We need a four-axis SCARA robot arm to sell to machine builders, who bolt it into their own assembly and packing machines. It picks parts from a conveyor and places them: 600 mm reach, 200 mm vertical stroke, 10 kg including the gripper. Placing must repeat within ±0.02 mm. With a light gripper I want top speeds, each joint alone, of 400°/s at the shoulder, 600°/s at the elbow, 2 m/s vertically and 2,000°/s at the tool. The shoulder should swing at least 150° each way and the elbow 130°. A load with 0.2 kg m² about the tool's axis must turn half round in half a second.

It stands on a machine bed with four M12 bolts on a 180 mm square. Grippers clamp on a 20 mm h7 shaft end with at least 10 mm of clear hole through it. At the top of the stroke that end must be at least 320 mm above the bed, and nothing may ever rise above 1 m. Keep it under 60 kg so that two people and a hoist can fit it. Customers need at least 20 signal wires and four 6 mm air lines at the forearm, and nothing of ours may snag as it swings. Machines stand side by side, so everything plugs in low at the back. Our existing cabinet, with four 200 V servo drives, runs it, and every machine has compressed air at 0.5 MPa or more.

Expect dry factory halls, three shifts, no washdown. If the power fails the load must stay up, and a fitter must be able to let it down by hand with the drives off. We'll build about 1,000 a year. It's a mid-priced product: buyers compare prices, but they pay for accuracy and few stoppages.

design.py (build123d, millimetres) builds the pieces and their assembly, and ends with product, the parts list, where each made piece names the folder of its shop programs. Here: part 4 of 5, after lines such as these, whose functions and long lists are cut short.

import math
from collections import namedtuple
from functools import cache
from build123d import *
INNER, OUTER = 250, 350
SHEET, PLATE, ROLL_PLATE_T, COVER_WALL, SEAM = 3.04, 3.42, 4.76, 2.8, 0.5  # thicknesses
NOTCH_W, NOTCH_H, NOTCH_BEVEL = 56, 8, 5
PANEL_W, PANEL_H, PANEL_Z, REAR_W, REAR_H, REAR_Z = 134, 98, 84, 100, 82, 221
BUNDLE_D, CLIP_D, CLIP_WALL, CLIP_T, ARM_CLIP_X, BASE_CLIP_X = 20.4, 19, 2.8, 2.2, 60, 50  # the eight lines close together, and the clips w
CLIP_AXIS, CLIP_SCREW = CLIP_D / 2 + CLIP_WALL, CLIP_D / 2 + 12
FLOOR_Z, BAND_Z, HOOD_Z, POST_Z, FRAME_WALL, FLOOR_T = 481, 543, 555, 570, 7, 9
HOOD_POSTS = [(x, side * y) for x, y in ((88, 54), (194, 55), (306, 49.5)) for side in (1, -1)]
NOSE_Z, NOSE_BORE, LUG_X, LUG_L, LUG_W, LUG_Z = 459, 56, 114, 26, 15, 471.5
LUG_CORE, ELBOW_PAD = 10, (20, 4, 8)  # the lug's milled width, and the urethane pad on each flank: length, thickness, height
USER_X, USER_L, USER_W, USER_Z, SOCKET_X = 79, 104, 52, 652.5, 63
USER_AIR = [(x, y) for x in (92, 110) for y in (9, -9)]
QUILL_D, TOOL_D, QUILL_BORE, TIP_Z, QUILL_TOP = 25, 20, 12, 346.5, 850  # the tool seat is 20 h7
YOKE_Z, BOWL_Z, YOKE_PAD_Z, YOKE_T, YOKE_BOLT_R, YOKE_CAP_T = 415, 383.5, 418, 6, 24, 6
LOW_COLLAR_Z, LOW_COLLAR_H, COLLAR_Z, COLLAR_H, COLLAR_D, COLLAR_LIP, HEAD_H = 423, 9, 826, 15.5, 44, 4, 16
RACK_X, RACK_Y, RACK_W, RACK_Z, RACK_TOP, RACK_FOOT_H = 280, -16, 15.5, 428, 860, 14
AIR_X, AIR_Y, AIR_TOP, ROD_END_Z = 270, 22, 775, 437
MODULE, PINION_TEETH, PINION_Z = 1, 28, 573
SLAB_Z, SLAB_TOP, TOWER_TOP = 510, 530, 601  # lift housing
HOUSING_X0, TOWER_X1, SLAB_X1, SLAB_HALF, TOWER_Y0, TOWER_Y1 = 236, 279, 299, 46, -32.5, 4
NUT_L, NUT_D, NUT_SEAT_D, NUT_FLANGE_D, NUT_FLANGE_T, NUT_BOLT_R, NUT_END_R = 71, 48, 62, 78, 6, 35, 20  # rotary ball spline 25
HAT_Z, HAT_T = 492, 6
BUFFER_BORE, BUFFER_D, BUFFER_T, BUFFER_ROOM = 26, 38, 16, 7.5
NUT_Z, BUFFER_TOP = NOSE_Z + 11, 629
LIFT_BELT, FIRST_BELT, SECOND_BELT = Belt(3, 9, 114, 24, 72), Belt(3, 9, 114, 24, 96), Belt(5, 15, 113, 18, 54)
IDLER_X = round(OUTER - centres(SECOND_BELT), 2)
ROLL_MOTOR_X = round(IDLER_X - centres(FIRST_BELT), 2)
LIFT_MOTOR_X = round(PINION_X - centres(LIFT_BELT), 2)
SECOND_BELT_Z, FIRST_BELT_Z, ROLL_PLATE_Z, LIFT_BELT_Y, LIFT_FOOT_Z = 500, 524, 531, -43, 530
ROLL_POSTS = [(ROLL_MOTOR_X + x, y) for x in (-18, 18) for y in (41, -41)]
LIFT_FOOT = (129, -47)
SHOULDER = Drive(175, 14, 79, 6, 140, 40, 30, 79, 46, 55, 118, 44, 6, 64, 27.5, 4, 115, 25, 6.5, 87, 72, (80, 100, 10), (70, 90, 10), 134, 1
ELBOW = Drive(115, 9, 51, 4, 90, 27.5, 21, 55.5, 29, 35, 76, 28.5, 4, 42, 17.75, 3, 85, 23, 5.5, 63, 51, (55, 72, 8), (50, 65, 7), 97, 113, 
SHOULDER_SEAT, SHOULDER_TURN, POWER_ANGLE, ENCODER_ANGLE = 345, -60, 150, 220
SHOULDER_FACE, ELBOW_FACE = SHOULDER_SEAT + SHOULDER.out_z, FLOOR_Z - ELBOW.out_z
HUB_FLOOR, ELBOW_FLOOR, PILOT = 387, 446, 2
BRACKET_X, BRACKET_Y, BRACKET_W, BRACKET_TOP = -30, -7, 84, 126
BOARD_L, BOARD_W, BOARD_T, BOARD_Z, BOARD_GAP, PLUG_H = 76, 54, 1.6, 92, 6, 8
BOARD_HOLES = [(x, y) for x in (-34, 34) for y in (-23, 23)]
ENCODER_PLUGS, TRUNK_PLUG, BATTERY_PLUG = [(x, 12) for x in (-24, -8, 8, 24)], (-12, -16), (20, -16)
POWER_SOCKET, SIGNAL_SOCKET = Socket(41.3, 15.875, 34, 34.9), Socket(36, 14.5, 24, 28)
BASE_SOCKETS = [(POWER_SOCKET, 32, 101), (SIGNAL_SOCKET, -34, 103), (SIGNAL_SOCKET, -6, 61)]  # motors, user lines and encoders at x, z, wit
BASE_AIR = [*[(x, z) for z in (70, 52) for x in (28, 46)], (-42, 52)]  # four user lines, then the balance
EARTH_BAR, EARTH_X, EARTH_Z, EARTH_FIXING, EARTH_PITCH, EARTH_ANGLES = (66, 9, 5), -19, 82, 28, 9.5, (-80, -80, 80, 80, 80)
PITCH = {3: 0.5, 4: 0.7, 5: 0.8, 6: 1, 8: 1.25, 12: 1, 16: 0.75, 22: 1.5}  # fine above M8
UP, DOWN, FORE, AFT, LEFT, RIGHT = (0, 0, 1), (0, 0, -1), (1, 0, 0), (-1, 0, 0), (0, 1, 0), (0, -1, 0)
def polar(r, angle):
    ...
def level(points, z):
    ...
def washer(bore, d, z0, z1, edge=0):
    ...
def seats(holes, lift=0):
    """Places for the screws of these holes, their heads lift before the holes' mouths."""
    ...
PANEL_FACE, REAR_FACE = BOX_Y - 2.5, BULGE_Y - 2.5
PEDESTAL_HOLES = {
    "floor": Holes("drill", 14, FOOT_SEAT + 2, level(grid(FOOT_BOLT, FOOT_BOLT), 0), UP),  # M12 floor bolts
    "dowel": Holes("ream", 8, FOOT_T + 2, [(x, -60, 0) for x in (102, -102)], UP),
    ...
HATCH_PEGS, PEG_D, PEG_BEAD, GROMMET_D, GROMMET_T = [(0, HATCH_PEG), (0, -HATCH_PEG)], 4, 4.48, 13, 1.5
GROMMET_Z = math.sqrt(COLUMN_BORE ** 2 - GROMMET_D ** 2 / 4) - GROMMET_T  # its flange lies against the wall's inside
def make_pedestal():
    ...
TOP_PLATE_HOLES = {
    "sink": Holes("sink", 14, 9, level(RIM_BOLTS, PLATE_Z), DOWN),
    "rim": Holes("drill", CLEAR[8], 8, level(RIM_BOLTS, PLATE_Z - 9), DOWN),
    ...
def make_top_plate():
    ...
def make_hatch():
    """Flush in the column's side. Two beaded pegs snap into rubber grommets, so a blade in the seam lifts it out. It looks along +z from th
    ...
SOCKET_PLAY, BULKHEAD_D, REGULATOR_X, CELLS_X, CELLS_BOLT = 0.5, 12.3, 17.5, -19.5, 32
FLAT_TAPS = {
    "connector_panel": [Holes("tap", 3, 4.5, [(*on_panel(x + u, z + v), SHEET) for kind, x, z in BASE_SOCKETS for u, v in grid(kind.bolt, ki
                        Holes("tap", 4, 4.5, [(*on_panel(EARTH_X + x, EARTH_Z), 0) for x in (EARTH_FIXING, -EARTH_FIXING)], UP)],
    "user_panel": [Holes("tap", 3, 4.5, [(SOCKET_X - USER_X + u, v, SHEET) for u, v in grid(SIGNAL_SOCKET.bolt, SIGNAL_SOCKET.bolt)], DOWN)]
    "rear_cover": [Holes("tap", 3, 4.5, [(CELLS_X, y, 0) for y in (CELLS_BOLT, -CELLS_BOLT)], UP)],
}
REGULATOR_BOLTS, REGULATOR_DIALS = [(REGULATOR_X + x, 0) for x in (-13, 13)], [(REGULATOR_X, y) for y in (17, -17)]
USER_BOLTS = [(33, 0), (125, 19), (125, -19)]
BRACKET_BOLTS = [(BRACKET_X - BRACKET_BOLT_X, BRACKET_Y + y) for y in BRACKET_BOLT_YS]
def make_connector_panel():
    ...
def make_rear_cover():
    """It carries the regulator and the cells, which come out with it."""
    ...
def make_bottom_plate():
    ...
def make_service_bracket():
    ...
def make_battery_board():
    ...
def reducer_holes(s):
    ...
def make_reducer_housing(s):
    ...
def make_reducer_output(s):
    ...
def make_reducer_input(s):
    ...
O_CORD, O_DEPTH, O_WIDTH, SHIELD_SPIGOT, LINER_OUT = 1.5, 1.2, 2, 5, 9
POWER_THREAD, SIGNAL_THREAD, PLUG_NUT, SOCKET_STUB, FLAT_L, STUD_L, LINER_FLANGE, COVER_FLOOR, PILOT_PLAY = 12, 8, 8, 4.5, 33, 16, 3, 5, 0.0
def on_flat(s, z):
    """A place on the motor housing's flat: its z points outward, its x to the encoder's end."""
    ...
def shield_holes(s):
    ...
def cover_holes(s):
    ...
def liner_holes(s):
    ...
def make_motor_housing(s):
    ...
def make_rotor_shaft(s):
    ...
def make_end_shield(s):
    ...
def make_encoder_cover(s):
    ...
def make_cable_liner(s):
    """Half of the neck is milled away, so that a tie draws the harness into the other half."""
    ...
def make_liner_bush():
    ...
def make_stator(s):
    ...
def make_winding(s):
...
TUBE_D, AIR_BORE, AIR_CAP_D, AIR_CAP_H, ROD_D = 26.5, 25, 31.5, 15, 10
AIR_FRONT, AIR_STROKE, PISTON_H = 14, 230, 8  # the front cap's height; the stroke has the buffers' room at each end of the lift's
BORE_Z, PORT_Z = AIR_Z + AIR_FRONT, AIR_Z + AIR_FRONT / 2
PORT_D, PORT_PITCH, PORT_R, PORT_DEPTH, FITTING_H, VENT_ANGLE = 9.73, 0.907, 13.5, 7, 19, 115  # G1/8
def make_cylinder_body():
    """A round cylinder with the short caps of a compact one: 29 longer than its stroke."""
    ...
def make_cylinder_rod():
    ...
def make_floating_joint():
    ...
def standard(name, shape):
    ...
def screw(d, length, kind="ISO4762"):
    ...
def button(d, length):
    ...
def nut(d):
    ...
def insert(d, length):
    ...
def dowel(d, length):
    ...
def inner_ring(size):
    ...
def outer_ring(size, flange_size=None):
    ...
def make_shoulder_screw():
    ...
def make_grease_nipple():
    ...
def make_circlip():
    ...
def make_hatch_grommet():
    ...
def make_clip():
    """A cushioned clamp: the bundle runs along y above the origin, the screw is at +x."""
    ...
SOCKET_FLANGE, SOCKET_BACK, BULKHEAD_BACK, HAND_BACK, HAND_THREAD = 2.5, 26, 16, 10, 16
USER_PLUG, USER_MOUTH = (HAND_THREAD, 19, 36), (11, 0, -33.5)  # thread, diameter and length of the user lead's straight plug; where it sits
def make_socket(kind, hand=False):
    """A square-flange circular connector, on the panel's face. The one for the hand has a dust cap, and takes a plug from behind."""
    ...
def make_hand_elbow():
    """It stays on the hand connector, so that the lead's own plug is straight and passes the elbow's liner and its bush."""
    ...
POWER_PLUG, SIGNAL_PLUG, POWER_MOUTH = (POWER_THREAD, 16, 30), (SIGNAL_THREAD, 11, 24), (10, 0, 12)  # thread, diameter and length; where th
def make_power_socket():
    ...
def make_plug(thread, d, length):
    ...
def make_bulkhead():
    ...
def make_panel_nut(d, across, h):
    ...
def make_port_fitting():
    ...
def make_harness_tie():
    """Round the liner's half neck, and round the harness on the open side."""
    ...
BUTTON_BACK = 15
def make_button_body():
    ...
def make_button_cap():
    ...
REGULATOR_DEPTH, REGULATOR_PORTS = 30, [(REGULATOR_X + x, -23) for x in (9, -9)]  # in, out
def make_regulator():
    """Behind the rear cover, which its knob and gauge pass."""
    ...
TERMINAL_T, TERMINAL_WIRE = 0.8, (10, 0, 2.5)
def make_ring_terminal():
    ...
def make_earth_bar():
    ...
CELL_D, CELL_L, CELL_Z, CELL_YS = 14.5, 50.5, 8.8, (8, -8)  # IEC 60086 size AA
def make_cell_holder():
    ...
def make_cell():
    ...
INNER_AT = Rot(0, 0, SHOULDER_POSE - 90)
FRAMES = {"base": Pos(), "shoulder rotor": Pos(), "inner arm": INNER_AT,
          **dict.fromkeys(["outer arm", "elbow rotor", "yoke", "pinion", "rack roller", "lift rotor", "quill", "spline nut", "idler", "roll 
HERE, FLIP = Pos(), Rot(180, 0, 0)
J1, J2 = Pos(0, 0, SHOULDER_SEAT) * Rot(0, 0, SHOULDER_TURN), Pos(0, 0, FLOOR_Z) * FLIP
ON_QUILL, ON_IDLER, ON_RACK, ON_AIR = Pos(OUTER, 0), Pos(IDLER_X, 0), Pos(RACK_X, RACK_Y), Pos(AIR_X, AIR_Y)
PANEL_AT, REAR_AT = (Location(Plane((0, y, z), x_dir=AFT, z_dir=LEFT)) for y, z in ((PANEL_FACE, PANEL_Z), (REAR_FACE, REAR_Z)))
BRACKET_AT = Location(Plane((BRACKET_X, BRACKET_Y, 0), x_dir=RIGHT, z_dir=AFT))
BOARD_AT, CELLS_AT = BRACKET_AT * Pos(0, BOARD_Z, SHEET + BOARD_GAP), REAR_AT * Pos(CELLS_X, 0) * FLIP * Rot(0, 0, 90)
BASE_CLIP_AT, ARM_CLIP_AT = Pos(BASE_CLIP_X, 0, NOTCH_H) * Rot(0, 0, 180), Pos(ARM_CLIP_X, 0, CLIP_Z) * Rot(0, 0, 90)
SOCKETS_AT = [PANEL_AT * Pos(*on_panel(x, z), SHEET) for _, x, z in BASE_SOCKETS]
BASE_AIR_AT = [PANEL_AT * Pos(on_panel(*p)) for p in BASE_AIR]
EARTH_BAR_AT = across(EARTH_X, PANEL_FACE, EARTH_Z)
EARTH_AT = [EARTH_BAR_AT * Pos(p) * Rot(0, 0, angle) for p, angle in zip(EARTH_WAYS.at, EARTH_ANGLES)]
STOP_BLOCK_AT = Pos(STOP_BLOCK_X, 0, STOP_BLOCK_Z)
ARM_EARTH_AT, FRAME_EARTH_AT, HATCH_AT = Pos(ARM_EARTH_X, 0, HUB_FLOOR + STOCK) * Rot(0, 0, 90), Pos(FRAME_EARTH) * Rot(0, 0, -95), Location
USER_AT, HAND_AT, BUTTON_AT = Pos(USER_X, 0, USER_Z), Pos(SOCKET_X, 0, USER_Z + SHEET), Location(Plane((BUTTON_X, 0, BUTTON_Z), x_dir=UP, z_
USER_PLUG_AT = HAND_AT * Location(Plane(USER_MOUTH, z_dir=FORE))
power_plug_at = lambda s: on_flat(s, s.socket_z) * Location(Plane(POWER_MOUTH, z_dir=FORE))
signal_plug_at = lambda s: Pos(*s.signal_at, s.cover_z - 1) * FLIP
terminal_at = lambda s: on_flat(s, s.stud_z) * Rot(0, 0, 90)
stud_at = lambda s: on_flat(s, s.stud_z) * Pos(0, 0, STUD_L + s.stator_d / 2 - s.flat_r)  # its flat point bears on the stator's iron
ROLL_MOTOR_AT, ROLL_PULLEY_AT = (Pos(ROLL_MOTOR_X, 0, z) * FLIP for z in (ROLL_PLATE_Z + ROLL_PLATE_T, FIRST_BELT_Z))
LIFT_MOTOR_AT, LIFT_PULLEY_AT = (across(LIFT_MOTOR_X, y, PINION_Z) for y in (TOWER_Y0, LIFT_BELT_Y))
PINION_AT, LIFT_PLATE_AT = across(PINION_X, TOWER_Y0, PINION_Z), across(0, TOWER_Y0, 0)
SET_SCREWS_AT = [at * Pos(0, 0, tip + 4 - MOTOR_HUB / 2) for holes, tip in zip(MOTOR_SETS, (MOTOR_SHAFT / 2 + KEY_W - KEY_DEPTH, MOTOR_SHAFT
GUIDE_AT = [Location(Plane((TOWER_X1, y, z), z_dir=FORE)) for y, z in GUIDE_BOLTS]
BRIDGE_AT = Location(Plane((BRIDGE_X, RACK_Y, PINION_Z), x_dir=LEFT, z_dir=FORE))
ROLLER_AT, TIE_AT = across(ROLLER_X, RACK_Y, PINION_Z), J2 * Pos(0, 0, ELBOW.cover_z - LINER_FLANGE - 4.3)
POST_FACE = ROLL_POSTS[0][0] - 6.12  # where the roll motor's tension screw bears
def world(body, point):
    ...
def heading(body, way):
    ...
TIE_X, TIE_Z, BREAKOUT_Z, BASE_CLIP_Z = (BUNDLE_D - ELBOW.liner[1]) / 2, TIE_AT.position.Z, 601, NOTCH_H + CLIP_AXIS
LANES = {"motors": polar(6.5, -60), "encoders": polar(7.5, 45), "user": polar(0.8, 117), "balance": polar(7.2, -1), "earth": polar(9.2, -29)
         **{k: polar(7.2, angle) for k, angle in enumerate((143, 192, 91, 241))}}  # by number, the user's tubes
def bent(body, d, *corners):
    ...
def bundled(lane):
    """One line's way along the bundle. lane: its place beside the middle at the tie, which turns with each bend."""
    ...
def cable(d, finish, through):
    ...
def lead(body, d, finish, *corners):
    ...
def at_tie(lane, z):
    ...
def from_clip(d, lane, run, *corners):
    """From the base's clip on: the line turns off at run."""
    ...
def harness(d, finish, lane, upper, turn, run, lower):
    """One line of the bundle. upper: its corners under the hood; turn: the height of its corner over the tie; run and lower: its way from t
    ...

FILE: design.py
def cables():
    black, grey, blue, green = "black rubber", "grey plastic", "blue plastic", "green plastic"
    at = lambda place, *point: tuple((place * Pos(*point)).position)
    (_, motors_x, motors_z), (_, user_x, user_z), (_, encoders_x, encoders_z) = BASE_SOCKETS
    back, air_back, regulator = PANEL_FACE + SHEET - SOCKET_BACK, PANEL_FACE + SHEET - BULKHEAD_BACK, REAR_FACE - REGULATOR_DEPTH
    to_motors = lambda u, v, y: [(motors_x + u, y, motors_z + v), (motors_x + u, back, motors_z + v)]
    to_air = lambda k, y: [(BASE_AIR[k][0], y, BASE_AIR[k][1]), (BASE_AIR[k][0], air_back, BASE_AIR[k][1])]
    from_hand = lambda k, z: [(*USER_AIR[k], USER_Z + SHEET - BULKHEAD_BACK), (*USER_AIR[k], z)]
    from_terminal = lambda place, reach: [at(place, *TERMINAL_WIRE), at(place, reach, *TERMINAL_WIRE[1:])]
    from_plug = lambda place, plug, z: [at(place, 0, 0, plug[2]), (*at(place, 0, 0, 0)[:2], z)]
    to_board = lambda place, out: [(BRACKET_X - SHEET - BOARD_GAP - BOARD_T - PLUG_H - k, BRACKET_Y - place[0], BOARD_Z + place[1]) for k in (out, 0)]
    over_board = lambda k, z: [(*to_board(ENCODER_PLUGS[k], 14)[0][:2], z), *to_board(ENCODER_PLUGS[k], 14)]
    roll_top, lift_plug, ((inlet, port), (outlet, _)) = ROLL_PLATE_Z + ROLL_PLATE_T, PINION_Z + 46, REGULATOR_PORTS
    board_breakout, port_z, plug_end = (-26, 26, 140), REAR_Z + port, at(USER_PLUG_AT, 0, 0, USER_PLUG[2])
    tail = lambda d, finish, lane, turn, *corners: lead("outer arm", d, finish, *corners, at_tie(lane, turn), at_tie(lane, BREAKOUT_Z))
    # Service loops: the user lead's lies over the lift motor, the tubes' in the hood's tail, two on each side, and no fixed line crosses over them.
    # The user panel lifts 150 out of the hood, to be plugged and unplugged in the open
    user_loop = [plug_end, (123, *plug_end[1:]), (160, 16, 632), (205, 22, 632), (205, -24, 630), (140, -28, 621), (107, -37, 616), (58, -32, 608)]
    tube_loops = [(620, 620, [(62, 48), (-48, 43), (-48, 5)]), (614, 628, [(86, 46), (-44, 45), (-44, 7)])]  # to the rear and the front unions: height of the corner under them, of the loop, and its corners

    def user_tube(k, *lower):
        under, z, corners = tube_loops[k // 2]
        return harness(6, blue, k, [*from_hand(k, under), *[(x, math.copysign(y, USER_AIR[k][1]), z) for x, y in corners]], z, 24, lower)

    from_bar = lambda k: from_terminal(EARTH_AT[k], 27)
    from_sheath = lambda u, v, y: [(motors_x + u, back - 8, motors_z + v), (motors_x + u, y, motors_z + v)]
    # The inner arm's earth crosses the shoulder in a groove of the bundle, through both clips
    earth_way = [p for p in bundled(LANES["earth"]) if p[0] == "base" or math.hypot(*p[1][:2]) < ARM_CLIP_X + 10]
    earth_x, *earth_at = (INNER_AT.inverse() * Pos(*earth_way[0][1])).position
    return [
        harness(7.5, black, "motors", [], BREAKOUT_Z, 33, [(20, 53, 37), *to_motors(0, 0, 62)]),  # motor trunk
        harness(5.5, grey, "encoders", [], BREAKOUT_Z, 52, [(66, 48, 140), (0, *board_breakout[1:]), board_breakout]),  # encoder trunk
        harness(7, grey, "user", user_loop, 633, 56, [(0, 60, 24), (user_x, 69, user_z), (user_x, back, user_z)]),  # 24 user lines
        user_tube(0, *to_air(1, 73)), user_tube(1, *to_air(0, 84)), user_tube(2, (70, 49, 42), *to_air(3, 82)), user_tube(3, *to_air(2, 85)),
        harness(6, blue, "balance", [(AIR_X - PORT_R - FITTING_H, AIR_Y, PORT_Z), (215, AIR_Y, PORT_Z), (215, 12, 618), (140, 12, 618), (108, 32, 608), (58, 31, 608)], 622, 63,
                [(71, 50, port_z), (-outlet, 110, port_z), (-outlet, regulator, port_z)]),  # balance air
        # Tails of the motor trunk
        tail(5, black, "motors", 618, *from_plug(J2 * power_plug_at(ELBOW), POWER_PLUG, 613), (-4, -40, 615)),  # elbow motor
        tail(6.5, black, "motors", 633, (LIFT_MOTOR_X - 13, -10, lift_plug), (130, -10, lift_plug), (105, -41, 600), (49, -46, 603)),  # lift motor and brake
        tail(5, black, "motors", 625, (ROLL_MOTOR_X, -37, roll_top + 42), (ROLL_MOTOR_X, -37, 593), (41, -50, 598)),  # roll motor
        tail(2.5, black, "motors", 610, at(BUTTON_AT, 0, 0, -BUTTON_BACK), at(BUTTON_AT, 0, 0, -BUTTON_BACK - 8), (-54, 4, 604), (-8, -24, 608)),  # brake release
        tail(2.5, green, "motors", 610, *from_terminal(J2 * terminal_at(ELBOW), 27), (-60, -4, 607), (-9, -28, 610)),  # earth of the elbow's motor
        tail(2.5, green, "motors", 612, *from_terminal(FRAME_EARTH_AT, 36), (-62, -14, 603), (-8, -22, 606)),  # earth of the outer frame
        # Tails of the encoder trunk
        tail(3.5, grey, "encoders", 614, *from_plug(J2 * signal_plug_at(ELBOW), SIGNAL_PLUG, 628), (10, 26, 622)),  # elbow
        tail(3.5, grey, "encoders", 614, (LIFT_MOTOR_X - 13, 32, lift_plug), (134, 32, lift_plug), (108, 42, 608), (50, 42, 608)),  # lift
        tail(3.5, grey, "encoders", 615, (ROLL_MOTOR_X, 37, roll_top + 66), (ROLL_MOTOR_X, 37, 613), (50, 37, 614)),  # roll
        *[lead("base", 3.5, grey, board_breakout, (-42, *board_breakout[1:]), *over_board(k, 122 + 4 * k)) for k in (1, 2, 3)],  # at the board
        # In the pedestal
        lead("base", 6, blue, (-inlet, regulator, port_z), (-inlet, 110, port_z), (-52, 62, port_z), (-52, 62, BASE_AIR[4][1]), *to_air(4, 92)),  # to the regulator
        lead("base", 6.5, black, *from_plug(J1 * power_plug_at(SHOULDER), POWER_PLUG, 170), (12, 60, 135), *to_motors(-9, 4, 70)),  # shoulder motor
        lead("base", 3.5, grey, *from_plug(J1 * signal_plug_at(SHOULDER), SIGNAL_PLUG, 165), *over_board(0, 150)),  # shoulder encoder
        lead("base", 6, grey, (encoders_x, back, encoders_z), (encoders_x, 48, encoders_z), (-69, 45, BOARD_Z + TRUNK_PLUG[1]), *to_board(TRUNK_PLUG, 21)),  # all encoders, from their connector
        *[lead("base", 1.6, finish, (k - CELLS_X, REAR_FACE - 9, REAR_Z - 28), (k - CELLS_X, REAR_FACE - 9, 184), (k - CELLS_X, 112 - k / 2, 184), (-70, 34 - 1.2 * k, 184), *to_board((BATTERY_PLUG[0] + 1.2 * k, BATTERY_PLUG[1]), 20))
          for k, finish in ((-2, "red plastic"), (0, "orange plastic"), (2, "black plastic"))],  # a plus lead for each cell, and their minus
        # From the earth bar
        cable(2.5, green, bent("inner arm", 2.5, *from_terminal(ARM_EARTH_AT, 34), (-40, 36, 401), (earth_x + 10, 36, 401), (earth_x + 10, *earth_at), (earth_x + 1, *earth_at))
              + earth_way + from_clip(2.5, "earth", 20, (-24, 54, 13), (-29, 80, 57), *from_bar(0)[::-1])),  # inner arm
        lead("base", 2.5, green, *from_bar(1), (-24, 88, 56), (-28, 84, 150), *from_terminal(J1 * terminal_at(SHOULDER), 28)[::-1]),  # the shoulder's motor, the top plate and the pedestal
        lead("base", 2.5, green, *from_bar(2), (-13, 78, 98), *from_sheath(0, 0, 78)[::-1]),  # the motor trunk's core, which leaves its sheath before the connector
        lead("base", 2.5, green, *from_bar(3), (-4, 80, 106), *from_sheath(-9, 4, 80)[::-1]),  # the shoulder cable's core, likewise
        lead("base", 2.5, green, *from_bar(4), (5, 84, 116), *to_motors(2, 11, 84)),  # the one wire on the earth pin
        # In the built-in motors, the three phases from the power socket to the winding
        *[lead(body, 1.6, black, *[at(joint * on_flat(s, s.socket_z), -1.5, v, z) for z in (-SOCKET_STUB, (s.stator_d - 8.5) / 2 - s.flat_r - 0.5)])
          for body, joint, s in (("base", J1, SHOULDER), ("outer arm", J2, ELBOW)) for v in (-2.5, 0, 2.5)],
    ]


# ---------------------------------------------------------------- assembly

COPIES, BODIES, STANDARD = {}, {body: [] for body in FRAMES}, {}


def fit(name, body, shape, *places):
    """Copies of a piece on one body."""
    for _ in places or [HERE]:
        COPIES.setdefault(name, []).append(f"{name}-{len(COPIES.get(name, [])) + 1}")
        BODIES[body].append(COPIES[name][-1])
    if shape.label:
        STANDARD[name] = {"bought": shape.label}
    return [FRAMES[body] * at * shape for at in places or [HERE]]


def on(frame, holes, lift=0):
    return [frame * at for at in seats(holes, lift)]


def spots(frame, points, z=0):
    return [frame * Pos(p[0], p[1], z) for p in points]


def plain(bore, d, t):
    return washer(bore, d, 0, t)


if __name__ == "__main__":
    S, E = SHOULDER, ELBOW
    bulkhead, panel_nut, clip, motor_pulley, servo_shaft = make_bulkhead(), make_panel_nut(12, 14, 3), make_clip(), make_motor_pulley(), make_servo_shaft()
    socket, buffer, m5_washer, large_washer = make_socket(SIGNAL_SOCKET), plain(BUFFER_BORE, BUFFER_D, BUFFER_T), standard("ISO7089 M5", plain(5.3, 10, 1)), plain(5.3, 15, 1.2)
    slotted = [*level(ROLL_POSTS, ROLL_PLATE_Z + ROLL_PLATE_T), (*LIFT_FOOT, LIFT_FOOT_Z + PLATE)]
    terminal, key, power_socket, power_plug, signal_plug = make_ring_terminal(), make_key(), make_power_socket(), make_plug(*POWER_PLUG), make_plug(*SIGNAL_PLUG)
    yoke_screws = seats(YOKE_CAP_HOLES["yoke"])
    assembly = Compound(children=[
        *fit("Pedestal", "base", make_pedestal()),  # Pedestal
        *fit("Top plate", "base", make_top_plate()),  # Top plate
        *fit("Rim screw", "base", screw(8, 20), *seats(TOP_PLATE_HOLES["rim"])),  # Rim screw
        *fit("Shoulder stop screw", "base", screw(8, 12), *seats(TOP_PLATE_HOLES["stop"])),  # Shoulder stop screw
        *fit("Hatch", "base", make_hatch(), HATCH_AT),  # Hatch
        *fit("Hatch grommet", "base", make_hatch_grommet(), *spots(HATCH_AT, HATCH_PEGS, GROMMET_Z)),  # Hatch grommet
        *fit("Bottom plate", "base", make_bottom_plate(), Pos(0, 0, NOTCH_H - SHEET)),  # Bottom plate
        *fit("Bottom screw", "base", button(4, 8), *seats(PEDESTAL_HOLES["bottom"], SHEET)),  # Bottom screw
        *fit("Service bracket", "base", make_service_bracket(), BRACKET_AT),  # Service bracket
        *fit("Bracket screw", "base", button(4, 10), *[at * FLIP for at in spots(HERE, BRACKET_BOLTS, NOTCH_H - SHEET)]),  # Bracket screw
        *fit("Bracket nut", "base", nut(4), *spots(HERE, BRACKET_BOLTS, NOTCH_H + SHEET)),  # Bracket nut
        *fit("Battery board", "base", make_battery_board(), BOARD_AT),  # Battery board
        *fit("Board spacer", "base", plain(3.2, 6, BOARD_GAP), *spots(BOARD_AT, BOARD_HOLES, -BOARD_GAP)),  # Board spacer
        *fit("Board screw", "base", screw(3, 12), *spots(BOARD_AT, BOARD_HOLES, BOARD_T)),  # Board screw
        *fit("Cell holder", "base", make_cell_holder(), CELLS_AT),  # Cell holder
        *fit("Holder screw", "base", screw(3, 5), *on(REAR_AT, FLAT_TAPS["rear_cover"][0], 2)),  # Holder screw
        *fit("Cell", "base", make_cell(), *[CELLS_AT * Location(Plane((-CELL_L / 2, y, CELL_Z), z_dir=FORE)) for y in CELL_YS]),  # Cell
        *fit("Harness clip", "base", clip, BASE_CLIP_AT),  # Harness clip
        *fit("Base clip screw", "base", button(6, 12), BASE_CLIP_AT * Pos(CLIP_SCREW, 0, -SHEET) * FLIP),  # Base clip screw
        *fit("Clip nut", "base", nut(6), BASE_CLIP_AT * Pos(CLIP_SCREW, 0, CLIP_T)),  # Clip nut
        *fit("Connector panel", "base", make_connector_panel(), PANEL_AT),  # Connector panel
        *fit("Panel washer", "base", plain(4.3, 8, 1), *seats(PEDESTAL_HOLES["panel"], SHEET)),  # Panel washer
        *fit("Panel screw", "base", button(4, 10), *seats(PEDESTAL_HOLES["panel"], SHEET + 1)),  # Panel screw
        *fit("Motor connector", "base", make_socket(POWER_SOCKET), SOCKETS_AT[0]),  # Motor connector
        *fit("User line connector", "base", socket, SOCKETS_AT[1]),  # User line connector
        *fit("Encoder connector", "base", socket, SOCKETS_AT[2]),  # Encoder connector
        *fit("Connector screw", "base", screw(3, 6), *on(PANEL_AT, FLAT_TAPS["connector_panel"][0], SOCKET_FLANGE)),  # Connector screw
        *fit("Air bulkhead", "base", bulkhead, *[at * Pos(0, 0, SHEET) * Rot(0, 0, 30) for at in BASE_AIR_AT]),  # Air bulkhead
        *fit("Bulkhead nut", "base", panel_nut, *[at * Rot(0, 0, 30) for at in BASE_AIR_AT]),  # Bulkhead nut
        *fit("Earth bar", "base", make_earth_bar(), EARTH_BAR_AT),  # Earth bar
        *fit("Earth screw", "base", screw(4, 8), *on(PANEL_AT, FLAT_TAPS["connector_panel"][1], EARTH_BAR[2])),  # Earth screw
        *fit("Earth terminal", "base", terminal, *EARTH_AT),  # Earth terminal
        *fit("Earth way screw", "base", screw(4, 5), *[at * Pos(0, 0, TERMINAL_T) for at in EARTH_AT]),  # Earth way screw
        *fit("Rear cover", "base", make_rear_cover(), REAR_AT),  # Rear cover
        *fit("Rear screw", "base", button(4, 8), *seats(PEDESTAL_HOLES["rear"], SHEET)),  # Rear screw
        *fit("Balance regulator", "base", make_regulator(), REAR_AT),  # Balance regulator
        *fit("Regulator screw", "base", button(4, 8), *spots(REAR_AT, REGULATOR_BOLTS, SHEET)),  # Regulator screw

        *fit("Shoulder reducer housing", "base", make_reducer_housing(S), J1),  # Shoulder reducer housing
        *fit("Shoulder reducer output", "inner arm", make_reducer_output(S), Pos(0, 0, SHOULDER_SEAT)),  # Shoulder reducer output
        *fit("Shoulder wave generator", "shoulder rotor", make_reducer_input(S), J1),  # Shoulder wave generator
        *fit("Shoulder flange screw", "base", screw(6, 25), *on(J1, reducer_holes(S)["flange"])),  # Shoulder flange screw
        *fit("Shoulder output screw", "inner arm", screw(6, 20), *seats(INNER_ARM_HOLES["shoulder"])),  # Shoulder output screw
        *fit("Shoulder rotor shaft", "shoulder rotor", make_rotor_shaft(S), J1),  # Shoulder rotor shaft
        *fit("Shoulder input screw", "shoulder rotor", screw(4, 10), *on(J1, reducer_holes(S)["input"], S.in_bolt + 1)),  # Shoulder input screw
        *fit("Shoulder motor housing", "base", make_motor_housing(S), J1),  # Shoulder motor housing
        *fit("Shoulder housing screw", "base", screw(6, 20), *seats(TOP_PLATE_HOLES["motor"], S.foot_t)),  # Shoulder housing screw
        *fit("Shoulder shaft seal", "base", make_shaft_seal(S), J1),  # Shoulder shaft seal
        *fit("Shoulder grease O-ring", "base", make_o_ring(S.body_d), J1 * Pos(0, 0, S.mount - O_DEPTH / 2)),  # Shoulder grease O-ring
        *fit("Shoulder end O-ring", "base", make_o_ring(S.stator_d - 2.65), J1 * Pos(0, 0, S.end_z + SHIELD_SPIGOT / 2)),  # Shoulder end O-ring
        *fit("Shoulder stator", "base", make_stator(S), J1),  # Shoulder stator
        *fit("Shoulder winding", "base", make_winding(S), J1),  # Shoulder winding
        *fit("Shoulder rotor", "shoulder rotor", make_rotor(S), J1),  # Shoulder rotor
        *fit("Shoulder bearing inner ring", "shoulder rotor", inner_ring(S.bearing), J1 * Pos(0, 0, S.shield_z + 2)),  # Shoulder bearing inner ring
        *fit("Shoulder bearing outer ring", "base", outer_ring(S.bearing), J1 * Pos(0, 0, S.shield_z + 2)),  # Shoulder bearing outer ring
        *fit("Shoulder end shield", "base", make_end_shield(S), J1),  # Shoulder end shield
        *fit("Shoulder encoder ring", "shoulder rotor", make_encoder_ring(S), J1),  # Shoulder encoder ring
        *fit("Shoulder encoder reader", "base", make_encoder_reader(S), J1),  # Shoulder encoder reader
        *fit("Shoulder reader screw", "base", screw(3, 12), *on(J1, shield_holes(S)["reader"], 7)),  # Shoulder reader screw
        *fit("Shoulder encoder cover", "base", make_encoder_cover(S), J1),  # Shoulder encoder cover
        *fit("Shoulder cable liner", "base", make_cable_liner(S), J1),  # Shoulder cable liner
        *fit("Shoulder liner screw", "base", button(3, 8), *on(J1, liner_holes(S)["cover"])),  # Shoulder liner screw
        *fit("Shoulder power socket", "base", power_socket, J1 * on_flat(S, S.socket_z)),  # Shoulder power socket
        *fit("Shoulder power plug", "base", power_plug, J1 * power_plug_at(S)),  # Shoulder power plug
        *fit("Shoulder earth stud", "base", screw(4, STUD_L, "ISO4026"), J1 * stud_at(S)),  # Shoulder earth stud
        *fit("Shoulder earth terminal", "base", terminal, J1 * terminal_at(S)),  # Shoulder earth terminal
        *fit("Shoulder earth nut", "base", nut(4), J1 * terminal_at(S) * Pos(0, 0, TERMINAL_T) * Rot(0, 0, 30)),  # Shoulder earth nut
        *fit("Shoulder encoder plug", "base", signal_plug, J1 * signal_plug_at(S)),  # Shoulder encoder plug
        *fit("Shoulder cover screw", "base", screw(4, 40), *on(J1, cover_holes(S)["end"])),  # Shoulder cover screw

        *fit("Inner arm", "inner arm", make_inner_arm()),  # Inner arm
        *fit("Stop block", "inner arm", make_stop_block(), STOP_BLOCK_AT),  # Stop block
        *fit("Stop block screw", "inner arm", screw(6, 25), *on(STOP_BLOCK_AT, STOP_BLOCK_HOLES["bolt"])),  # Stop block screw
        *fit("Shoulder stop pad", "inner arm", make_stop_pad(SHOULDER_PAD), *flanks(STOP_BLOCK_X, STOP_WEB, SHOULDER_PAD, STOP_BLOCK_Z)),  # Shoulder stop pad
        *fit("Elbow stop screw", "inner arm", screw(8, 12), *seats(INNER_ARM_HOLES["stops"])),  # Elbow stop screw
        *fit("Harness clip", "inner arm", clip, ARM_CLIP_AT),  # Harness clip
        *fit("Clip screw", "inner arm", screw(6, 12), *seats(INNER_ARM_HOLES["clip"], CLIP_T)),  # Clip screw
        *fit("Liner bush", "inner arm", make_liner_bush(), Pos(INNER, 0)),  # Liner bush
        *fit("Earth terminal", "inner arm", terminal, ARM_EARTH_AT),  # Earth terminal
        *fit("Arm earth screw", "inner arm", screw(4, 8), ARM_EARTH_AT * Pos(0, 0, TERMINAL_T)),  # Arm earth screw
        *fit("Top cover", "inner arm", make_top_cover()),  # Top cover
        *fit("Top cover screw", "inner arm", screw(4, 10), *seats(INNER_ARM_HOLES["top cover"], COVER_WALL)),  # Top cover screw
        *fit("Elbow cover", "inner arm", make_elbow_cover()),  # Elbow cover
        *fit("Elbow cover screw", "inner arm", screw(3, 8), *seats(INNER_ARM_HOLES["elbow cover"], COVER_WALL)),  # Elbow cover screw
        *fit("Lower cover", "inner arm", make_lower_cover()),  # Lower cover
        *fit("Lower cover screw", "inner arm", screw(4, 10), *seats(INNER_ARM_HOLES["lower cover"], COVER_WALL)),  # Lower cover screw
        *fit("Access cap", "inner arm", make_access_cap()),  # Access cap
        *fit("Cap screw", "inner arm", button(3, 8), *seats(INNER_ARM_HOLES["cap"], 1.6)),  # Cap screw

        *fit("Elbow reducer housing", "outer arm", make_reducer_housing(E), J2),  # Elbow reducer housing
        *fit("Elbow reducer output", "inner arm", make_reducer_output(E), Pos(INNER, 0) * J2),  # Elbow reducer output
        *fit("Elbow wave generator", "elbow rotor", make_reducer_input(E), J2),  # Elbow wave generator
        *fit("Elbow flange screw", "outer arm", screw(4, 20), *on(J2, reducer_holes(E)["flange"])),  # Elbow flange screw
        *fit("Elbow output screw", "inner arm", screw(4, 20), *on(Pos(INNER, 0) * J2, reducer_holes(E)["output"], ELBOW_FACE - ELBOW_FLOOR)),  # Elbow output screw
        *fit("Elbow rotor shaft", "elbow rotor", make_rotor_shaft(E), J2),  # Elbow rotor shaft
        *fit("Elbow input screw", "elbow rotor", screw(3, 8), *on(J2, reducer_holes(E)["input"], E.in_bolt + 1)),  # Elbow input screw
        *fit("Elbow motor housing", "outer arm", make_motor_housing(E), J2),  # Elbow motor housing
        *fit("Elbow housing screw", "outer arm", screw(4, 16), *seats(FRAME_HOLES["motor"], E.foot_t)),  # Elbow housing screw
        *fit("Elbow shaft seal", "outer arm", make_shaft_seal(E), J2),  # Elbow shaft seal
        *fit("Elbow grease O-ring", "outer arm", make_o_ring(E.body_d), J2 * Pos(0, 0, E.mount - O_DEPTH / 2)),  # Elbow grease O-ring
        *fit("Elbow end O-ring", "outer arm", make_o_ring(E.stator_d - 2.65), J2 * Pos(0, 0, E.end_z + SHIELD_SPIGOT / 2)),  # Elbow end O-ring
        *fit("Elbow stator", "outer arm", make_stator(E), J2),  # Elbow stator
        *fit("Elbow winding", "outer arm", make_winding(E), J2),  # Elbow winding
        *fit("Elbow rotor", "elbow rotor", make_rotor(E), J2),  # Elbow rotor
        *fit("Elbow bearing inner ring", "elbow rotor", inner_ring(E.bearing), J2 * Pos(0, 0, E.shield_z + 2)),  # Elbow bearing inner ring
        *fit("Elbow bearing outer ring", "outer arm", outer_ring(E.bearing), J2 * Pos(0, 0, E.shield_z + 2)),  # Elbow bearing outer ring
        *fit("Elbow end shield", "outer arm", make_end_shield(E), J2),  # Elbow end shield
        *fit("Elbow encoder ring", "elbow rotor", make_encoder_ring(E), J2),  # Elbow encoder ring
        *fit("Elbow encoder reader", "outer arm", make_encoder_reader(E), J2),  # Elbow encoder reader
        *fit("Elbow reader screw", "outer arm", screw(3, 12), *on(J2, shield_holes(E)["reader"], 7)),  # Elbow reader screw
        *fit("Elbow encoder cover", "outer arm", make_encoder_cover(E), J2),  # Elbow encoder cover
        *fit("Elbow cable liner", "outer arm", make_cable_liner(E), J2),  # Elbow cable liner
        *fit("Elbow liner screw", "outer arm", button(3, 8), *on(J2, liner_holes(E)["cover"])),  # Elbow liner screw
        *fit("Elbow power socket", "outer arm", power_socket, J2 * on_flat(E, E.socket_z)),  # Elbow power socket
        *fit("Elbow power plug", "outer arm", power_plug, J2 * power_plug_at(E)),  # Elbow power plug
        *fit("Elbow earth stud", "outer arm", screw(4, STUD_L, "ISO4026"), J2 * stud_at(E)),  # Elbow earth stud
        *fit("Elbow earth terminal", "outer arm", terminal, J2 * terminal_at(E)),  # Elbow earth terminal
        *fit("Elbow earth nut", "outer arm", nut(4), J2 * terminal_at(E) * Pos(0, 0, TERMINAL_T) * Rot(0, 0, 30)),  # Elbow earth nut
        *fit("Elbow encoder plug", "outer arm", signal_plug, J2 * signal_plug_at(E)),  # Elbow encoder plug
        *fit("Harness tie", "outer arm", make_harness_tie(), TIE_AT),  # Harness tie
        *fit("Elbow motor screw", "outer arm", screw(3, 35), *on(J2, cover_holes(E)["end"])),  # Elbow motor screw

        *fit("Outer frame", "outer arm", make_outer_frame()),  # Outer frame
        *fit("Elbow stop pad", "outer arm", make_stop_pad(ELBOW_PAD), *flanks(LUG_X, LUG_CORE, ELBOW_PAD, LUG_Z)),  # Elbow stop pad
        *fit("Earth terminal", "outer arm", terminal, FRAME_EARTH_AT),  # Earth terminal
        *fit("Frame earth screw", "outer arm", screw(4, 8), FRAME_EARTH_AT * Pos(0, 0, TERMINAL_T)),  # Frame earth screw
        *fit("Hood", "outer arm", make_hood()),  # Hood
        *fit("Hood insert", "outer arm", insert(5, 8), *[Pos(x, y, POST_Z) * FLIP for x, y in HOOD_POSTS]),  # Hood insert
        *fit("Hood screw", "outer arm", screw(5, 90), *seats(FRAME_HOLES["hood"])),  # Hood screw
        *fit("User panel", "outer arm", make_user_panel(), USER_AT),  # User panel
        *fit("Panel insert", "outer arm", insert(3, 4), *spots(HERE, USER_BOLTS, USER_Z)),  # Panel insert
        *fit("User panel screw", "outer arm", screw(3, 8), *spots(HERE, USER_BOLTS, USER_Z + SHEET)),  # User panel screw
        *fit("Hand connector", "outer arm", make_socket(SIGNAL_SOCKET, hand=True), HAND_AT),  # Hand connector
        *fit("Hand connector elbow", "outer arm", make_hand_elbow(), HAND_AT),  # Hand connector elbow
        *fit("User plug", "outer arm", make_plug(*USER_PLUG), USER_PLUG_AT),  # User plug
        *fit("Hand connector screw", "outer arm", screw(3, 6), *on(USER_AT, FLAT_TAPS["user_panel"][0], SOCKET_FLANGE)),  # Hand connector screw
        *fit("Hand air bulkhead", "outer arm", bulkhead, *spots(HERE, USER_AIR, USER_Z + SHEET)),  # Hand air bulkhead
        *fit("Hand bulkhead nut", "outer arm", panel_nut, *spots(HERE, USER_AIR, USER_Z)),  # Hand bulkhead nut
        *fit("Release switch", "outer arm", make_button_body(), BUTTON_AT),  # Release switch
        *fit("Release button", "release button", make_button_cap(), BUTTON_AT),  # Release button
        *fit("Release switch nut", "outer arm", panel_nut, BUTTON_AT * Pos(0, 0, -BUTTON_WALL)),  # Release switch nut

        *fit("Roll motor plate", "outer arm", make_roll_plate()),  # Roll motor plate
        *fit("Plate washer", "outer arm", m5_washer, *[Pos(p) for p in slotted]),  # Plate washer
        *fit("Plate screw", "outer arm", screw(5, 12), *[Pos(p) * Pos(0, 0, 1) for p in slotted]),  # Plate screw
        *fit("Roll tension screw", "outer arm", screw(4, 25, "ISO4017"), Location(Plane((POST_FACE - 25, *ROLL_TENSION[1:]), z_dir=AFT))),  # Roll tension screw
        *fit("Roll tension nut", "outer arm", nut(4), *seats(ROLL_PLATE_HOLES["tension"])),  # Roll tension nut
        *fit("Roll motor", "outer arm", make_servo_case(ROLL_SERVO), ROLL_MOTOR_AT),  # Roll motor
        *fit("Roll motor shaft", "roll rotor", servo_shaft, ROLL_MOTOR_AT),  # Roll motor shaft
        *fit("Roll motor screw", "outer arm", screw(4, 12), *seats(ROLL_PLATE_HOLES["motor"], SERVO_FLANGE)),  # Roll motor screw
        *fit("Motor pulley", "roll rotor", motor_pulley, ROLL_PULLEY_AT),  # Motor pulley
        *fit("Key", "roll rotor", key, ROLL_MOTOR_AT * in_shaft(MOTOR_SHAFT, MOTOR_KEY_Z)),  # Key
        *fit("Pulley set screw", "roll rotor", screw(4, 4, "ISO4026"), *[ROLL_PULLEY_AT * at for at in SET_SCREWS_AT]),  # Pulley set screw
        *fit("First roll belt", "outer arm", make_belt(FIRST_BELT), Pos(ROLL_MOTOR_X, 0, FIRST_BELT_Z)),  # First roll belt

        *fit("Idler bracket", "outer arm", make_idler_bracket(), ON_IDLER),  # Idler bracket
        *fit("Idler washer", "outer arm", m5_washer, *spots(HERE, IDLER_BOLTS, IDLER_SINK_Z - 1)),  # Idler washer
        *fit("Idler screw", "outer arm", button(5, 16), *[at * FLIP for at in spots(HERE, IDLER_BOLTS, IDLER_SINK_Z - 1)]),  # Idler screw
        *fit("Idler jack screw", "outer arm", screw(5, JACK_L, "ISO4017"), Location(Plane((JACK_X - 3.5, 0, SECOND_BELT_Z), z_dir=FORE))),  # Idler jack screw
        *fit("Upper idler bearing outer ring", "outer arm", outer_ring(IDLER_BEARING, IDLER_FLANGE), Pos(IDLER_X, 0, IDLER_HIGH) * FLIP),  # Upper idler bearing outer ring
        *fit("Upper idler bearing inner ring", "idler", inner_ring(IDLER_BEARING), Pos(IDLER_X, 0, IDLER_HIGH) * FLIP),  # Upper idler bearing inner ring
        *fit("Lower idler bearing outer ring", "outer arm", outer_ring(IDLER_BEARING), Pos(IDLER_X, 0, IDLER_LOW)),  # Lower idler bearing outer ring
        *fit("Lower idler bearing inner ring", "idler", inner_ring(IDLER_BEARING), Pos(IDLER_X, 0, IDLER_LOW)),  # Lower idler bearing inner ring
        *fit("Idler shaft", "idler", make_idler_shaft(), ON_IDLER),  # Idler shaft
        *fit("Idler spacer", "idler", plain(IDLER_D + 0.1, *IDLER_SPACER), Pos(IDLER_X, 0, IDLER_HIGH - IDLER_BEARING[2]) * FLIP, Pos(IDLER_X, 0, IDLER_LOW + IDLER_BEARING[2])),  # Idler spacer
        *fit("Key", "idler", key, ON_IDLER * in_shaft(IDLER_D, SECOND_BELT_Z)),  # Key
        *fit("Middle pulley", "idler", make_middle_pulley(), Pos(IDLER_X, 0, SECOND_BELT_Z)),  # Middle pulley
        *fit("Idler end washer", "idler", large_washer, Pos(IDLER_X, 0, IDLER_LOW) * FLIP),  # Idler end washer
        *fit("Idler end screw", "idler", button(5, 10), Pos(IDLER_X, 0, IDLER_LOW - 1.2) * FLIP),  # Idler end screw
        *fit("Idler pulley", "idler", make_idler_pulley(), Pos(IDLER_X, 0, FIRST_BELT_Z)),  # Idler pulley
        *fit("Idler pulley screw", "idler", button(4, 8), *on(Pos(IDLER_X, 0, FIRST_BELT_Z), IDLER_WEB)),  # Idler pulley screw
        *fit("Second roll belt", "outer arm", make_belt(SECOND_BELT), Pos(IDLER_X, 0, SECOND_BELT_Z)),  # Second roll belt
        *fit("Spline outer ring", "outer arm", make_spline_ring(), ON_QUILL),  # Spline outer ring
        *fit("Spline flange screw", "outer arm", screw(4, 12), *seats(FRAME_HOLES["nut"], NUT_FLANGE_T)),  # Spline flange screw
        *fit("Spline nut", "spline nut", make_spline_nut(), ON_QUILL),  # Spline nut
        *fit("Quill pulley", "spline nut", make_quill_pulley(), ON_QUILL),  # Quill pulley
        *fit("Stop sleeve", "spline nut", make_stop_sleeve(), ON_QUILL),  # Stop sleeve
        *fit("Quill pulley screw", "spline nut", screw(4, 20), *on(ON_QUILL, NUT_TAPS, HAT_T + SLEEVE_T)),  # Quill pulley screw
        *fit("Buffer seat", "spline nut", make_buffer_seat(), ON_QUILL),  # Buffer seat
        *fit("Seat set screw", "spline nut", screw(4, 5, "ISO4026"), *on(ON_QUILL, BUFFER_SEAT_HOLES["set"])),  # Seat set screw
        *fit("Buffer", "spline nut", buffer, Pos(OUTER, 0, NUT_Z - BUFFER_T), Pos(OUTER, 0, SEAT_TOP)),  # Buffer

        *fit("Quill", "quill", make_spline_shaft(), ON_QUILL),  # Quill
        *fit("Lower collar", "quill", make_collar(LOW_COLLAR_D, LOW_COLLAR_H, LOW_COLLAR_NECK, 3), Pos(OUTER, 0, LOW_COLLAR_Z)),  # Lower collar
        *fit("Lower collar screw", "quill", screw(3, 12), *on(Pos(OUTER, 0, LOW_COLLAR_Z), collar_holes(LOW_COLLAR_D, LOW_COLLAR_H, 3)["clear"])),  # Lower collar screw
        *fit("Upper collar", "quill", make_collar(COLLAR_D, COLLAR_H, COLLAR_NECK, 4, COLLAR_SETS), Pos(OUTER, 0, COLLAR_Z)),  # Upper collar
        *fit("Upper collar screw", "quill", screw(4, 10), *on(Pos(OUTER, 0, COLLAR_Z), collar_holes(COLLAR_D, COLLAR_H, 4)["clear"])),  # Upper collar screw
        *fit("Collar set screw", "quill", screw(4, 8, "ISO4026"), *[at for holes in COLLAR_SETS.values() for at in on(Pos(OUTER, 0, COLLAR_Z), holes, 8 - (COLLAR_D - QUILL_D) / 2)]),  # Collar set screw
        *fit("Collar circlip", "quill", make_circlip(), Pos(OUTER, 0, CIRCLIP_Z)),  # Collar circlip
        *fit("Head cap", "quill", make_head_cap(), ON_QUILL),  # Head cap
        *fit("Head set screw", "quill", screw(4, 8, "ISO4026"), *on(ON_QUILL, HEAD_CAP_HOLES["set"], 8 - (COLLAR_D - QUILL_D) / 2)),  # Head set screw
        *fit("Hose guide", "quill", make_hose_guide(), Pos(OUTER, 0, HEAD_Z + HEAD_H)),  # Hose guide
        *fit("Hose guide screw", "quill", screw(3, 8), *on(ON_QUILL, HEAD_CAP_HOLES["clamp"], CLAMP_T)),  # Hose guide screw
        *fit("Yoke bearing inner ring", "quill", inner_ring(YOKE_BEARING), *[Pos(OUTER, 0, LOCK_NUT_Z + z) for z in (YOKE_BEARING[2], 0)]),  # Yoke bearing inner ring
        *fit("Lock nut", "quill", make_lock_nut(), Pos(OUTER, 0, LOCK_NUT_Z)),  # Lock nut
        *fit("Yoke bearing outer ring", "yoke", outer_ring(YOKE_BEARING), *[Pos(OUTER, 0, LOCK_NUT_Z + z) for z in (YOKE_BEARING[2], 0)]),  # Yoke bearing outer ring
        *fit("Yoke", "yoke", make_yoke()),  # Yoke
        *fit("Yoke cap", "yoke", make_yoke_cap(), ON_QUILL),  # Yoke cap
        *fit("Yoke screw", "yoke", screw(4, 12), *[ON_QUILL * at for at in yoke_screws[1:]]),  # Yoke screw
        *fit("Reference spacer", "yoke", plain(4.3, 8, SPACER_H), ON_QUILL * yoke_screws[0]),  # Reference spacer
        *fit("Reference screw", "yoke", screw(4, 20), ON_QUILL * yoke_screws[0] * Pos(0, 0, SPACER_H)),  # Reference screw
        *fit("Rack", "yoke", make_rack(), ON_RACK),  # Rack
        *fit("Rack foot", "yoke", make_rack_foot(), ON_RACK),  # Rack foot
        *fit("Rack screw", "yoke", button(8, 30), Pos(RACK_X, RACK_Y, YOKE_Z - YOKE_T) * FLIP),  # Rack screw
        *fit("Piston rod", "yoke", make_cylinder_rod(), ON_AIR),  # Piston rod
        *fit("Floating joint", "yoke", make_floating_joint(), ON_AIR),  # Floating joint
        *fit("Floating joint screw", "yoke", button(6, 16), Pos(AIR_X, AIR_Y, YOKE_Z - YOKE_T) * FLIP),  # Floating joint screw

        *fit("Lift housing", "outer arm", make_lift_housing()),  # Lift housing
        *fit("Lift dowel", "outer arm", dowel(5, 12), *spots(HERE, LIFT_DOWELS, SLAB_Z - 6)),  # Lift dowel
        *fit("Lift housing screw", "outer arm", screw(6, 40), *seats(FRAME_HOLES["lift"])),  # Lift housing screw
        *fit("Balance cylinder", "outer arm", make_cylinder_body(), ON_AIR),  # Balance cylinder
        *fit("Cylinder screw", "outer arm", button(4, 10), *seats(LIFT_HOUSING_HOLES["cylinder"])),  # Cylinder screw
        *fit("Cylinder fitting", "outer arm", make_port_fitting(), Location(Plane((AIR_X - PORT_R, AIR_Y, PORT_Z), x_dir=LEFT, z_dir=AFT))),  # Cylinder fitting
        *fit("Grease nipple", "outer arm", make_grease_nipple(), *seats(LIFT_HOUSING_HOLES["grease"])),  # Grease nipple
        *fit("Rack guide", "outer arm", make_rack_guide()),  # Rack guide
        *fit("Guide screw", "outer arm", make_shoulder_screw(), *GUIDE_AT),  # Guide screw
        *fit("Guide spring", "outer arm", make_guide_spring(), *[at * Pos(0, 0, GUIDE_X + GUIDE_T - TOWER_X1) for at in GUIDE_AT]),  # Guide spring
        *fit("Guide bridge", "outer arm", make_guide_bridge(), BRIDGE_AT),  # Guide bridge
        *fit("Backstop screw", "outer arm", screw(4, BACKSTOP_L, "ISO4026"), *on(BRIDGE_AT, BRIDGE_TAPS, EAR_X + BACKSTOP_GAP + BACKSTOP_L - BRIDGE_X - BRIDGE_T)),  # Backstop screw
        *fit("Backstop nut", "outer arm", nut(4), *on(BRIDGE_AT, BRIDGE_TAPS)),  # Backstop nut
        *fit("Roller pin", "outer arm", dowel(ROLLER[0], ROLLER_PIN_L), ROLLER_AT * Pos(0, 0, -ROLLER_PIN_L / 2)),  # Roller pin
        *fit("Rack roller inner ring", "outer arm", inner_ring(ROLLER), ROLLER_AT * Pos(0, 0, -ROLLER[2] / 2)),  # Rack roller inner ring
        *fit("Rack roller outer ring", "rack roller", outer_ring((*ROLLER[:2], ROLLER[2] - 1)), ROLLER_AT * Pos(0, 0, 0.5 - ROLLER[2] / 2)),  # Rack roller outer ring
        *fit("Pinion shaft", "pinion", make_pinion_shaft(), PINION_AT),  # Pinion shaft
        *fit("Near bearing inner ring", "pinion", inner_ring(NEAR_BEARING), PINION_AT * FLIP),  # Near bearing inner ring
        *fit("Near bearing outer ring", "outer arm", outer_ring(NEAR_BEARING), PINION_AT * FLIP),  # Near bearing outer ring
        *fit("Far bearing inner ring", "pinion", inner_ring(FAR_BEARING), PINION_AT * Pos(0, 0, PINION_FAR) * FLIP),  # Far bearing inner ring
        *fit("Far bearing outer ring", "outer arm", outer_ring(FAR_BEARING), PINION_AT * Pos(0, 0, PINION_FAR) * FLIP),  # Far bearing outer ring
        *fit("Key", "pinion", key, PINION_AT * in_shaft(PINION_SEAT, PINION_KEY_Z)),  # Key
        *fit("Pinion pulley", "pinion", make_pinion_pulley(), PINION_AT * Pos(0, 0, MOTOR_BELT)),  # Pinion pulley
        *fit("Pinion end washer", "pinion", large_washer, PINION_AT * Pos(0, 0, PINION_HUB_L)),  # Pinion end washer
        *fit("Pinion end screw", "pinion", button(5, 10), PINION_AT * Pos(0, 0, PINION_HUB_L + 1.2)),  # Pinion end screw
        *fit("Lift motor plate", "outer arm", make_lift_plate(), LIFT_PLATE_AT),  # Lift motor plate
        *fit("Lift plate screw", "outer arm", button(4, 10), *seats(LIFT_HOUSING_HOLES["plate"], PLATE)),  # Lift plate screw
        *fit("Lift tension screw", "outer arm", screw(4, 25, "ISO4017"), LIFT_PLATE_AT * Location(Plane((HOUSING_X0 - 25, *LIFT_TENSION[1:]), z_dir=AFT))),  # Lift tension screw
        *fit("Lift tension nut", "outer arm", nut(4), *on(LIFT_PLATE_AT, LIFT_PLATE_HOLES["tension"])),  # Lift tension nut
        *fit("Lift motor", "outer arm", make_servo_case(LIFT_SERVO), LIFT_MOTOR_AT),  # Lift motor
        *fit("Lift motor shaft", "lift rotor", servo_shaft, LIFT_MOTOR_AT),  # Lift motor shaft
        *fit("Lift motor screw", "outer arm", screw(5, 10), *spots(LIFT_PLATE_AT, MOTOR_BOLTS, PLATE)),  # Lift motor screw
        *fit("Motor pulley", "lift rotor", motor_pulley, LIFT_PULLEY_AT),  # Motor pulley
        *fit("Key", "lift rotor", key, LIFT_MOTOR_AT * in_shaft(MOTOR_SHAFT, MOTOR_KEY_Z)),  # Key
        *fit("Pulley set screw", "lift rotor", screw(4, 4, "ISO4026"), *[LIFT_PULLEY_AT * at for at in SET_SCREWS_AT]),  # Pulley set screw
        *fit("Lift belt", "outer arm", make_belt(LIFT_BELT), LIFT_PULLEY_AT),  # Lift belt
    ])

    def made(material, finish, *names):
        return {name: {"folder": name.lower().replace(" ", "_"), "material": material, "finish": finish} for name in names}

    def bought(what, material, finish, grams, *threads, **more):
        return {"bought": what, "material": material, "finish": finish, "grams": grams, **({"threads": [t for row in threads for t in row]} if threads else {}), **more}

    def thread(d, start, way, length, male=False, pitch=None):
        return [{"male": male, "d": d, "pitch": pitch or PITCH[d], "from": list(start), "to": list(Vector(start) + Vector(way) * length)}]

    def tapped(holes):
        return [t for p in holes.at for t in thread(holes.d, p, holes.way, holes.depth)]

    def bearing(name, what, inner, outer):
        return {f"{name} inner ring": bought(what, "bearing steel 100Cr6", "steel", inner), f"{name} outer ring": bought(what, "bearing steel 100Cr6", "steel", outer)}

    def drive_pieces(joint, s, reducer, motor, ball_bearing, grams):
        encoder = f"magnetic multi-turn absolute ring encoder, 17 bit, bore {s.ring_d}, 5 V, with battery input and an M8 socket"
        return {**made("aluminium 6061-T6", "aluminium", *[f"{joint} {name}" for name in ("motor housing", "end shield", "encoder cover")]),
                **made("steel C45", "steel", f"{joint} rotor shaft"),
                f"{joint} reducer housing": bought(reducer, "steel", "steel", grams[0]),
                f"{joint} reducer output": bought(reducer, "steel", "steel", grams[1], tapped(reducer_holes(s)["output"])),
                f"{joint} wave generator": bought(reducer, "steel", "steel", grams[2], tapped(reducer_holes(s)["input"])),
                f"{joint} stator": bought(motor, "steel", "dark grey paint", grams[3]), f"{joint} winding": bought(motor, "copper", "copper", grams[4]), f"{joint} rotor": bought(motor, "steel", "nickel", grams[5]),
                **bearing(f"{joint} bearing", ball_bearing, *grams[6:8]),
                f"{joint} shaft seal": bought("radial shaft seal {} x {} x {}, FKM, 25 m/s".format(*s.seal), "rubber FKM", "black rubber", grams[8]),
                f"{joint} grease O-ring": {"bought": f"ORING {s.body_d}x{O_CORD}"}, f"{joint} end O-ring": {"bought": f"ORING {s.stator_d - 3}x{O_CORD}"},
                f"{joint} power socket": bought("angled swivel power socket M12, S-coded, 3 poles and earth, 630 V 12 A", "nickel brass", "nickel", 24,
                                                thread(POWER_THREAD, (0, 0, 0), DOWN, SOCKET_STUB, True), thread(POWER_THREAD, POWER_MOUTH, FORE, PLUG_NUT, True)),
                f"{joint} power plug": bought("moulded power plug M12, S-coded, 3 poles and earth, 630 V 12 A", "PBT-GF30", "black plastic", 12, thread(POWER_THREAD, (0, 0, 0), UP, PLUG_NUT)),
                f"{joint} encoder plug": bought("moulded signal plug M8, keyed, 6 poles, 30 V 1.5 A", "PBT-GF30", "black plastic", 5, thread(SIGNAL_THREAD, (0, 0, 0), UP, PLUG_NUT, pitch=1)),
                f"{joint} earth terminal": ring_terminal,
                f"{joint} encoder ring": bought(encoder, "stainless steel 430", "black steel", grams[9]),
                f"{joint} encoder reader": bought(encoder, "PBT-GF30", "green plastic", 14, thread(SIGNAL_THREAD, (*s.signal_at, s.cover_z - 1), DOWN, PLUG_NUT, True, 1))}

    def put(names, way=None, travel=30, body="base", **more):
        """A step of the assembly: all copies of the pieces named, or the copies or groups themselves."""
        copies = [c for name in names.split(", ") for c in COPIES.get(name, [name])]
        return {"put": copies, **({"from": heading(body, way), "travel": travel} if way else {}), **more}

    def arm(names, way=None, travel=30):
        return put(names, way, travel, "outer arm")

    def beside(names, rise, way):
        """From the side, under the nose, and then down."""
        return put(names, path=[[0, 0, rise], heading("outer arm", Vector(way) * 90)])

    def group(name, *steps):
        return {"group": name, "steps": list(steps)}

    def drive_groups(joint):
        back, body, side = (DOWN, "base", lambda a: a + SHOULDER_TURN) if joint == "Shoulder" else (UP, "outer arm", lambda a: -a)
        radial = [put(f"{joint} {name}", (*polar(1, side(POWER_ANGLE)), 0), body=body) for name in ("earth stud", "earth terminal", "earth nut", "power socket")]
        return [group(f"{joint} motor", put(f"{joint} motor housing"), put(f"{joint} shaft seal", back, 70), put(f"{joint} stator, {joint} winding", back, 70), *radial),
                group(f"{joint} shield", put(f"{joint} end shield"), put(f"{joint} end O-ring", -Vector(back))),
                group(f"{joint} cover", put(f"{joint} encoder cover"), put(f"{joint} cable liner", back, 180), put(f"{joint} liner screw", back))]

    def drive_steps(joint, out, back, cover_screw):
        """From the reducer to the encoder's cover; out is the output's side."""
        return [put(f"{joint} reducer housing, {joint} reducer output, {joint} wave generator", out, 80), put(f"{joint} flange screw", out),
                put(f"{joint} rotor shaft", back), put(f"{joint} input screw", back, 90), put(f"{joint} grease O-ring", back, 120), put(f"@{joint} motor", back, 120), put(f"{joint} housing screw", back),
                put(f"{joint} rotor", back, 70), put(f"{joint} bearing inner ring, {joint} bearing outer ring", back), put(f"@{joint} shield", back),
                put(f"{joint} encoder ring", back), put(f"{joint} encoder reader", back), put(f"{joint} reader screw", back), put(f"@{joint} cover", back, 180), put(cover_screw, back, 45)]

    def hinge(name, on_body, moves, at, axis=UP, **more):
        return {"name": name, "type": "hinge", "on": on_body, "moves": moves, "at": world(on_body, at), "axis": heading(on_body, axis), **more}

    BLUE, WHITE = "#2b2d6e paint", "#f4f3ef paint"
    SPLINE = "rotary ball spline 25 mm, 189 N m, hollow shaft 504 long, its end ground to 20 h7 and 22 h6, with an M22x1.5 thread and a circlip's groove"
    CYLINDER = f"low-friction round air cylinder with compact caps, pulling, head vented, bore {AIR_BORE}, stroke {AIR_STROKE}, rod {ROD_D}, four M4 in its front face, port G1/8, 0.7 MPa"
    SWITCH = "stainless brake release push switch M12x0.75, momentary, 24 V 2 A, with a two-pole plug"
    ROLL_MOTOR = "AC servo motor 200 V 300 W, 0.95 N m, 6000 rpm, 60 mm flange, keyed shaft, with absolute encoder and plugs"
    LIFT_MOTOR = "flat AC servo motor 200 V 300 W, 0.95 N m, 6000 rpm, 80 mm flange, keyed shaft, with 24 V spring brake of 1.3 N m, absolute encoder and plugs"
    BULKHEAD = "push-in bulkhead union M12x1, 6 mm tube, 10 bar"
    pulley = lambda belt, teeth, bore: f"timing pulley HTD {belt.pitch}M, {teeth} teeth, {belt.width} mm belt, bore {bore}"
    timing_belt = lambda belt, grams: bought(f"timing belt round-tooth {belt.pitch} mm, {belt.width} wide, endless, {belt.pitch * belt.teeth} long, {belt.teeth} teeth", "rubber", "black rubber", grams, flexible=True)
    connector = lambda what: bought(f"square-flange circular connector, 28 mm barrel, keyed, {what}", "aluminium", "black paint", 55)
    ring_terminal = bought("insulated crimp ring terminal M4, 0.5-1.5 mm2", "copper, tinned", "tin", 1)
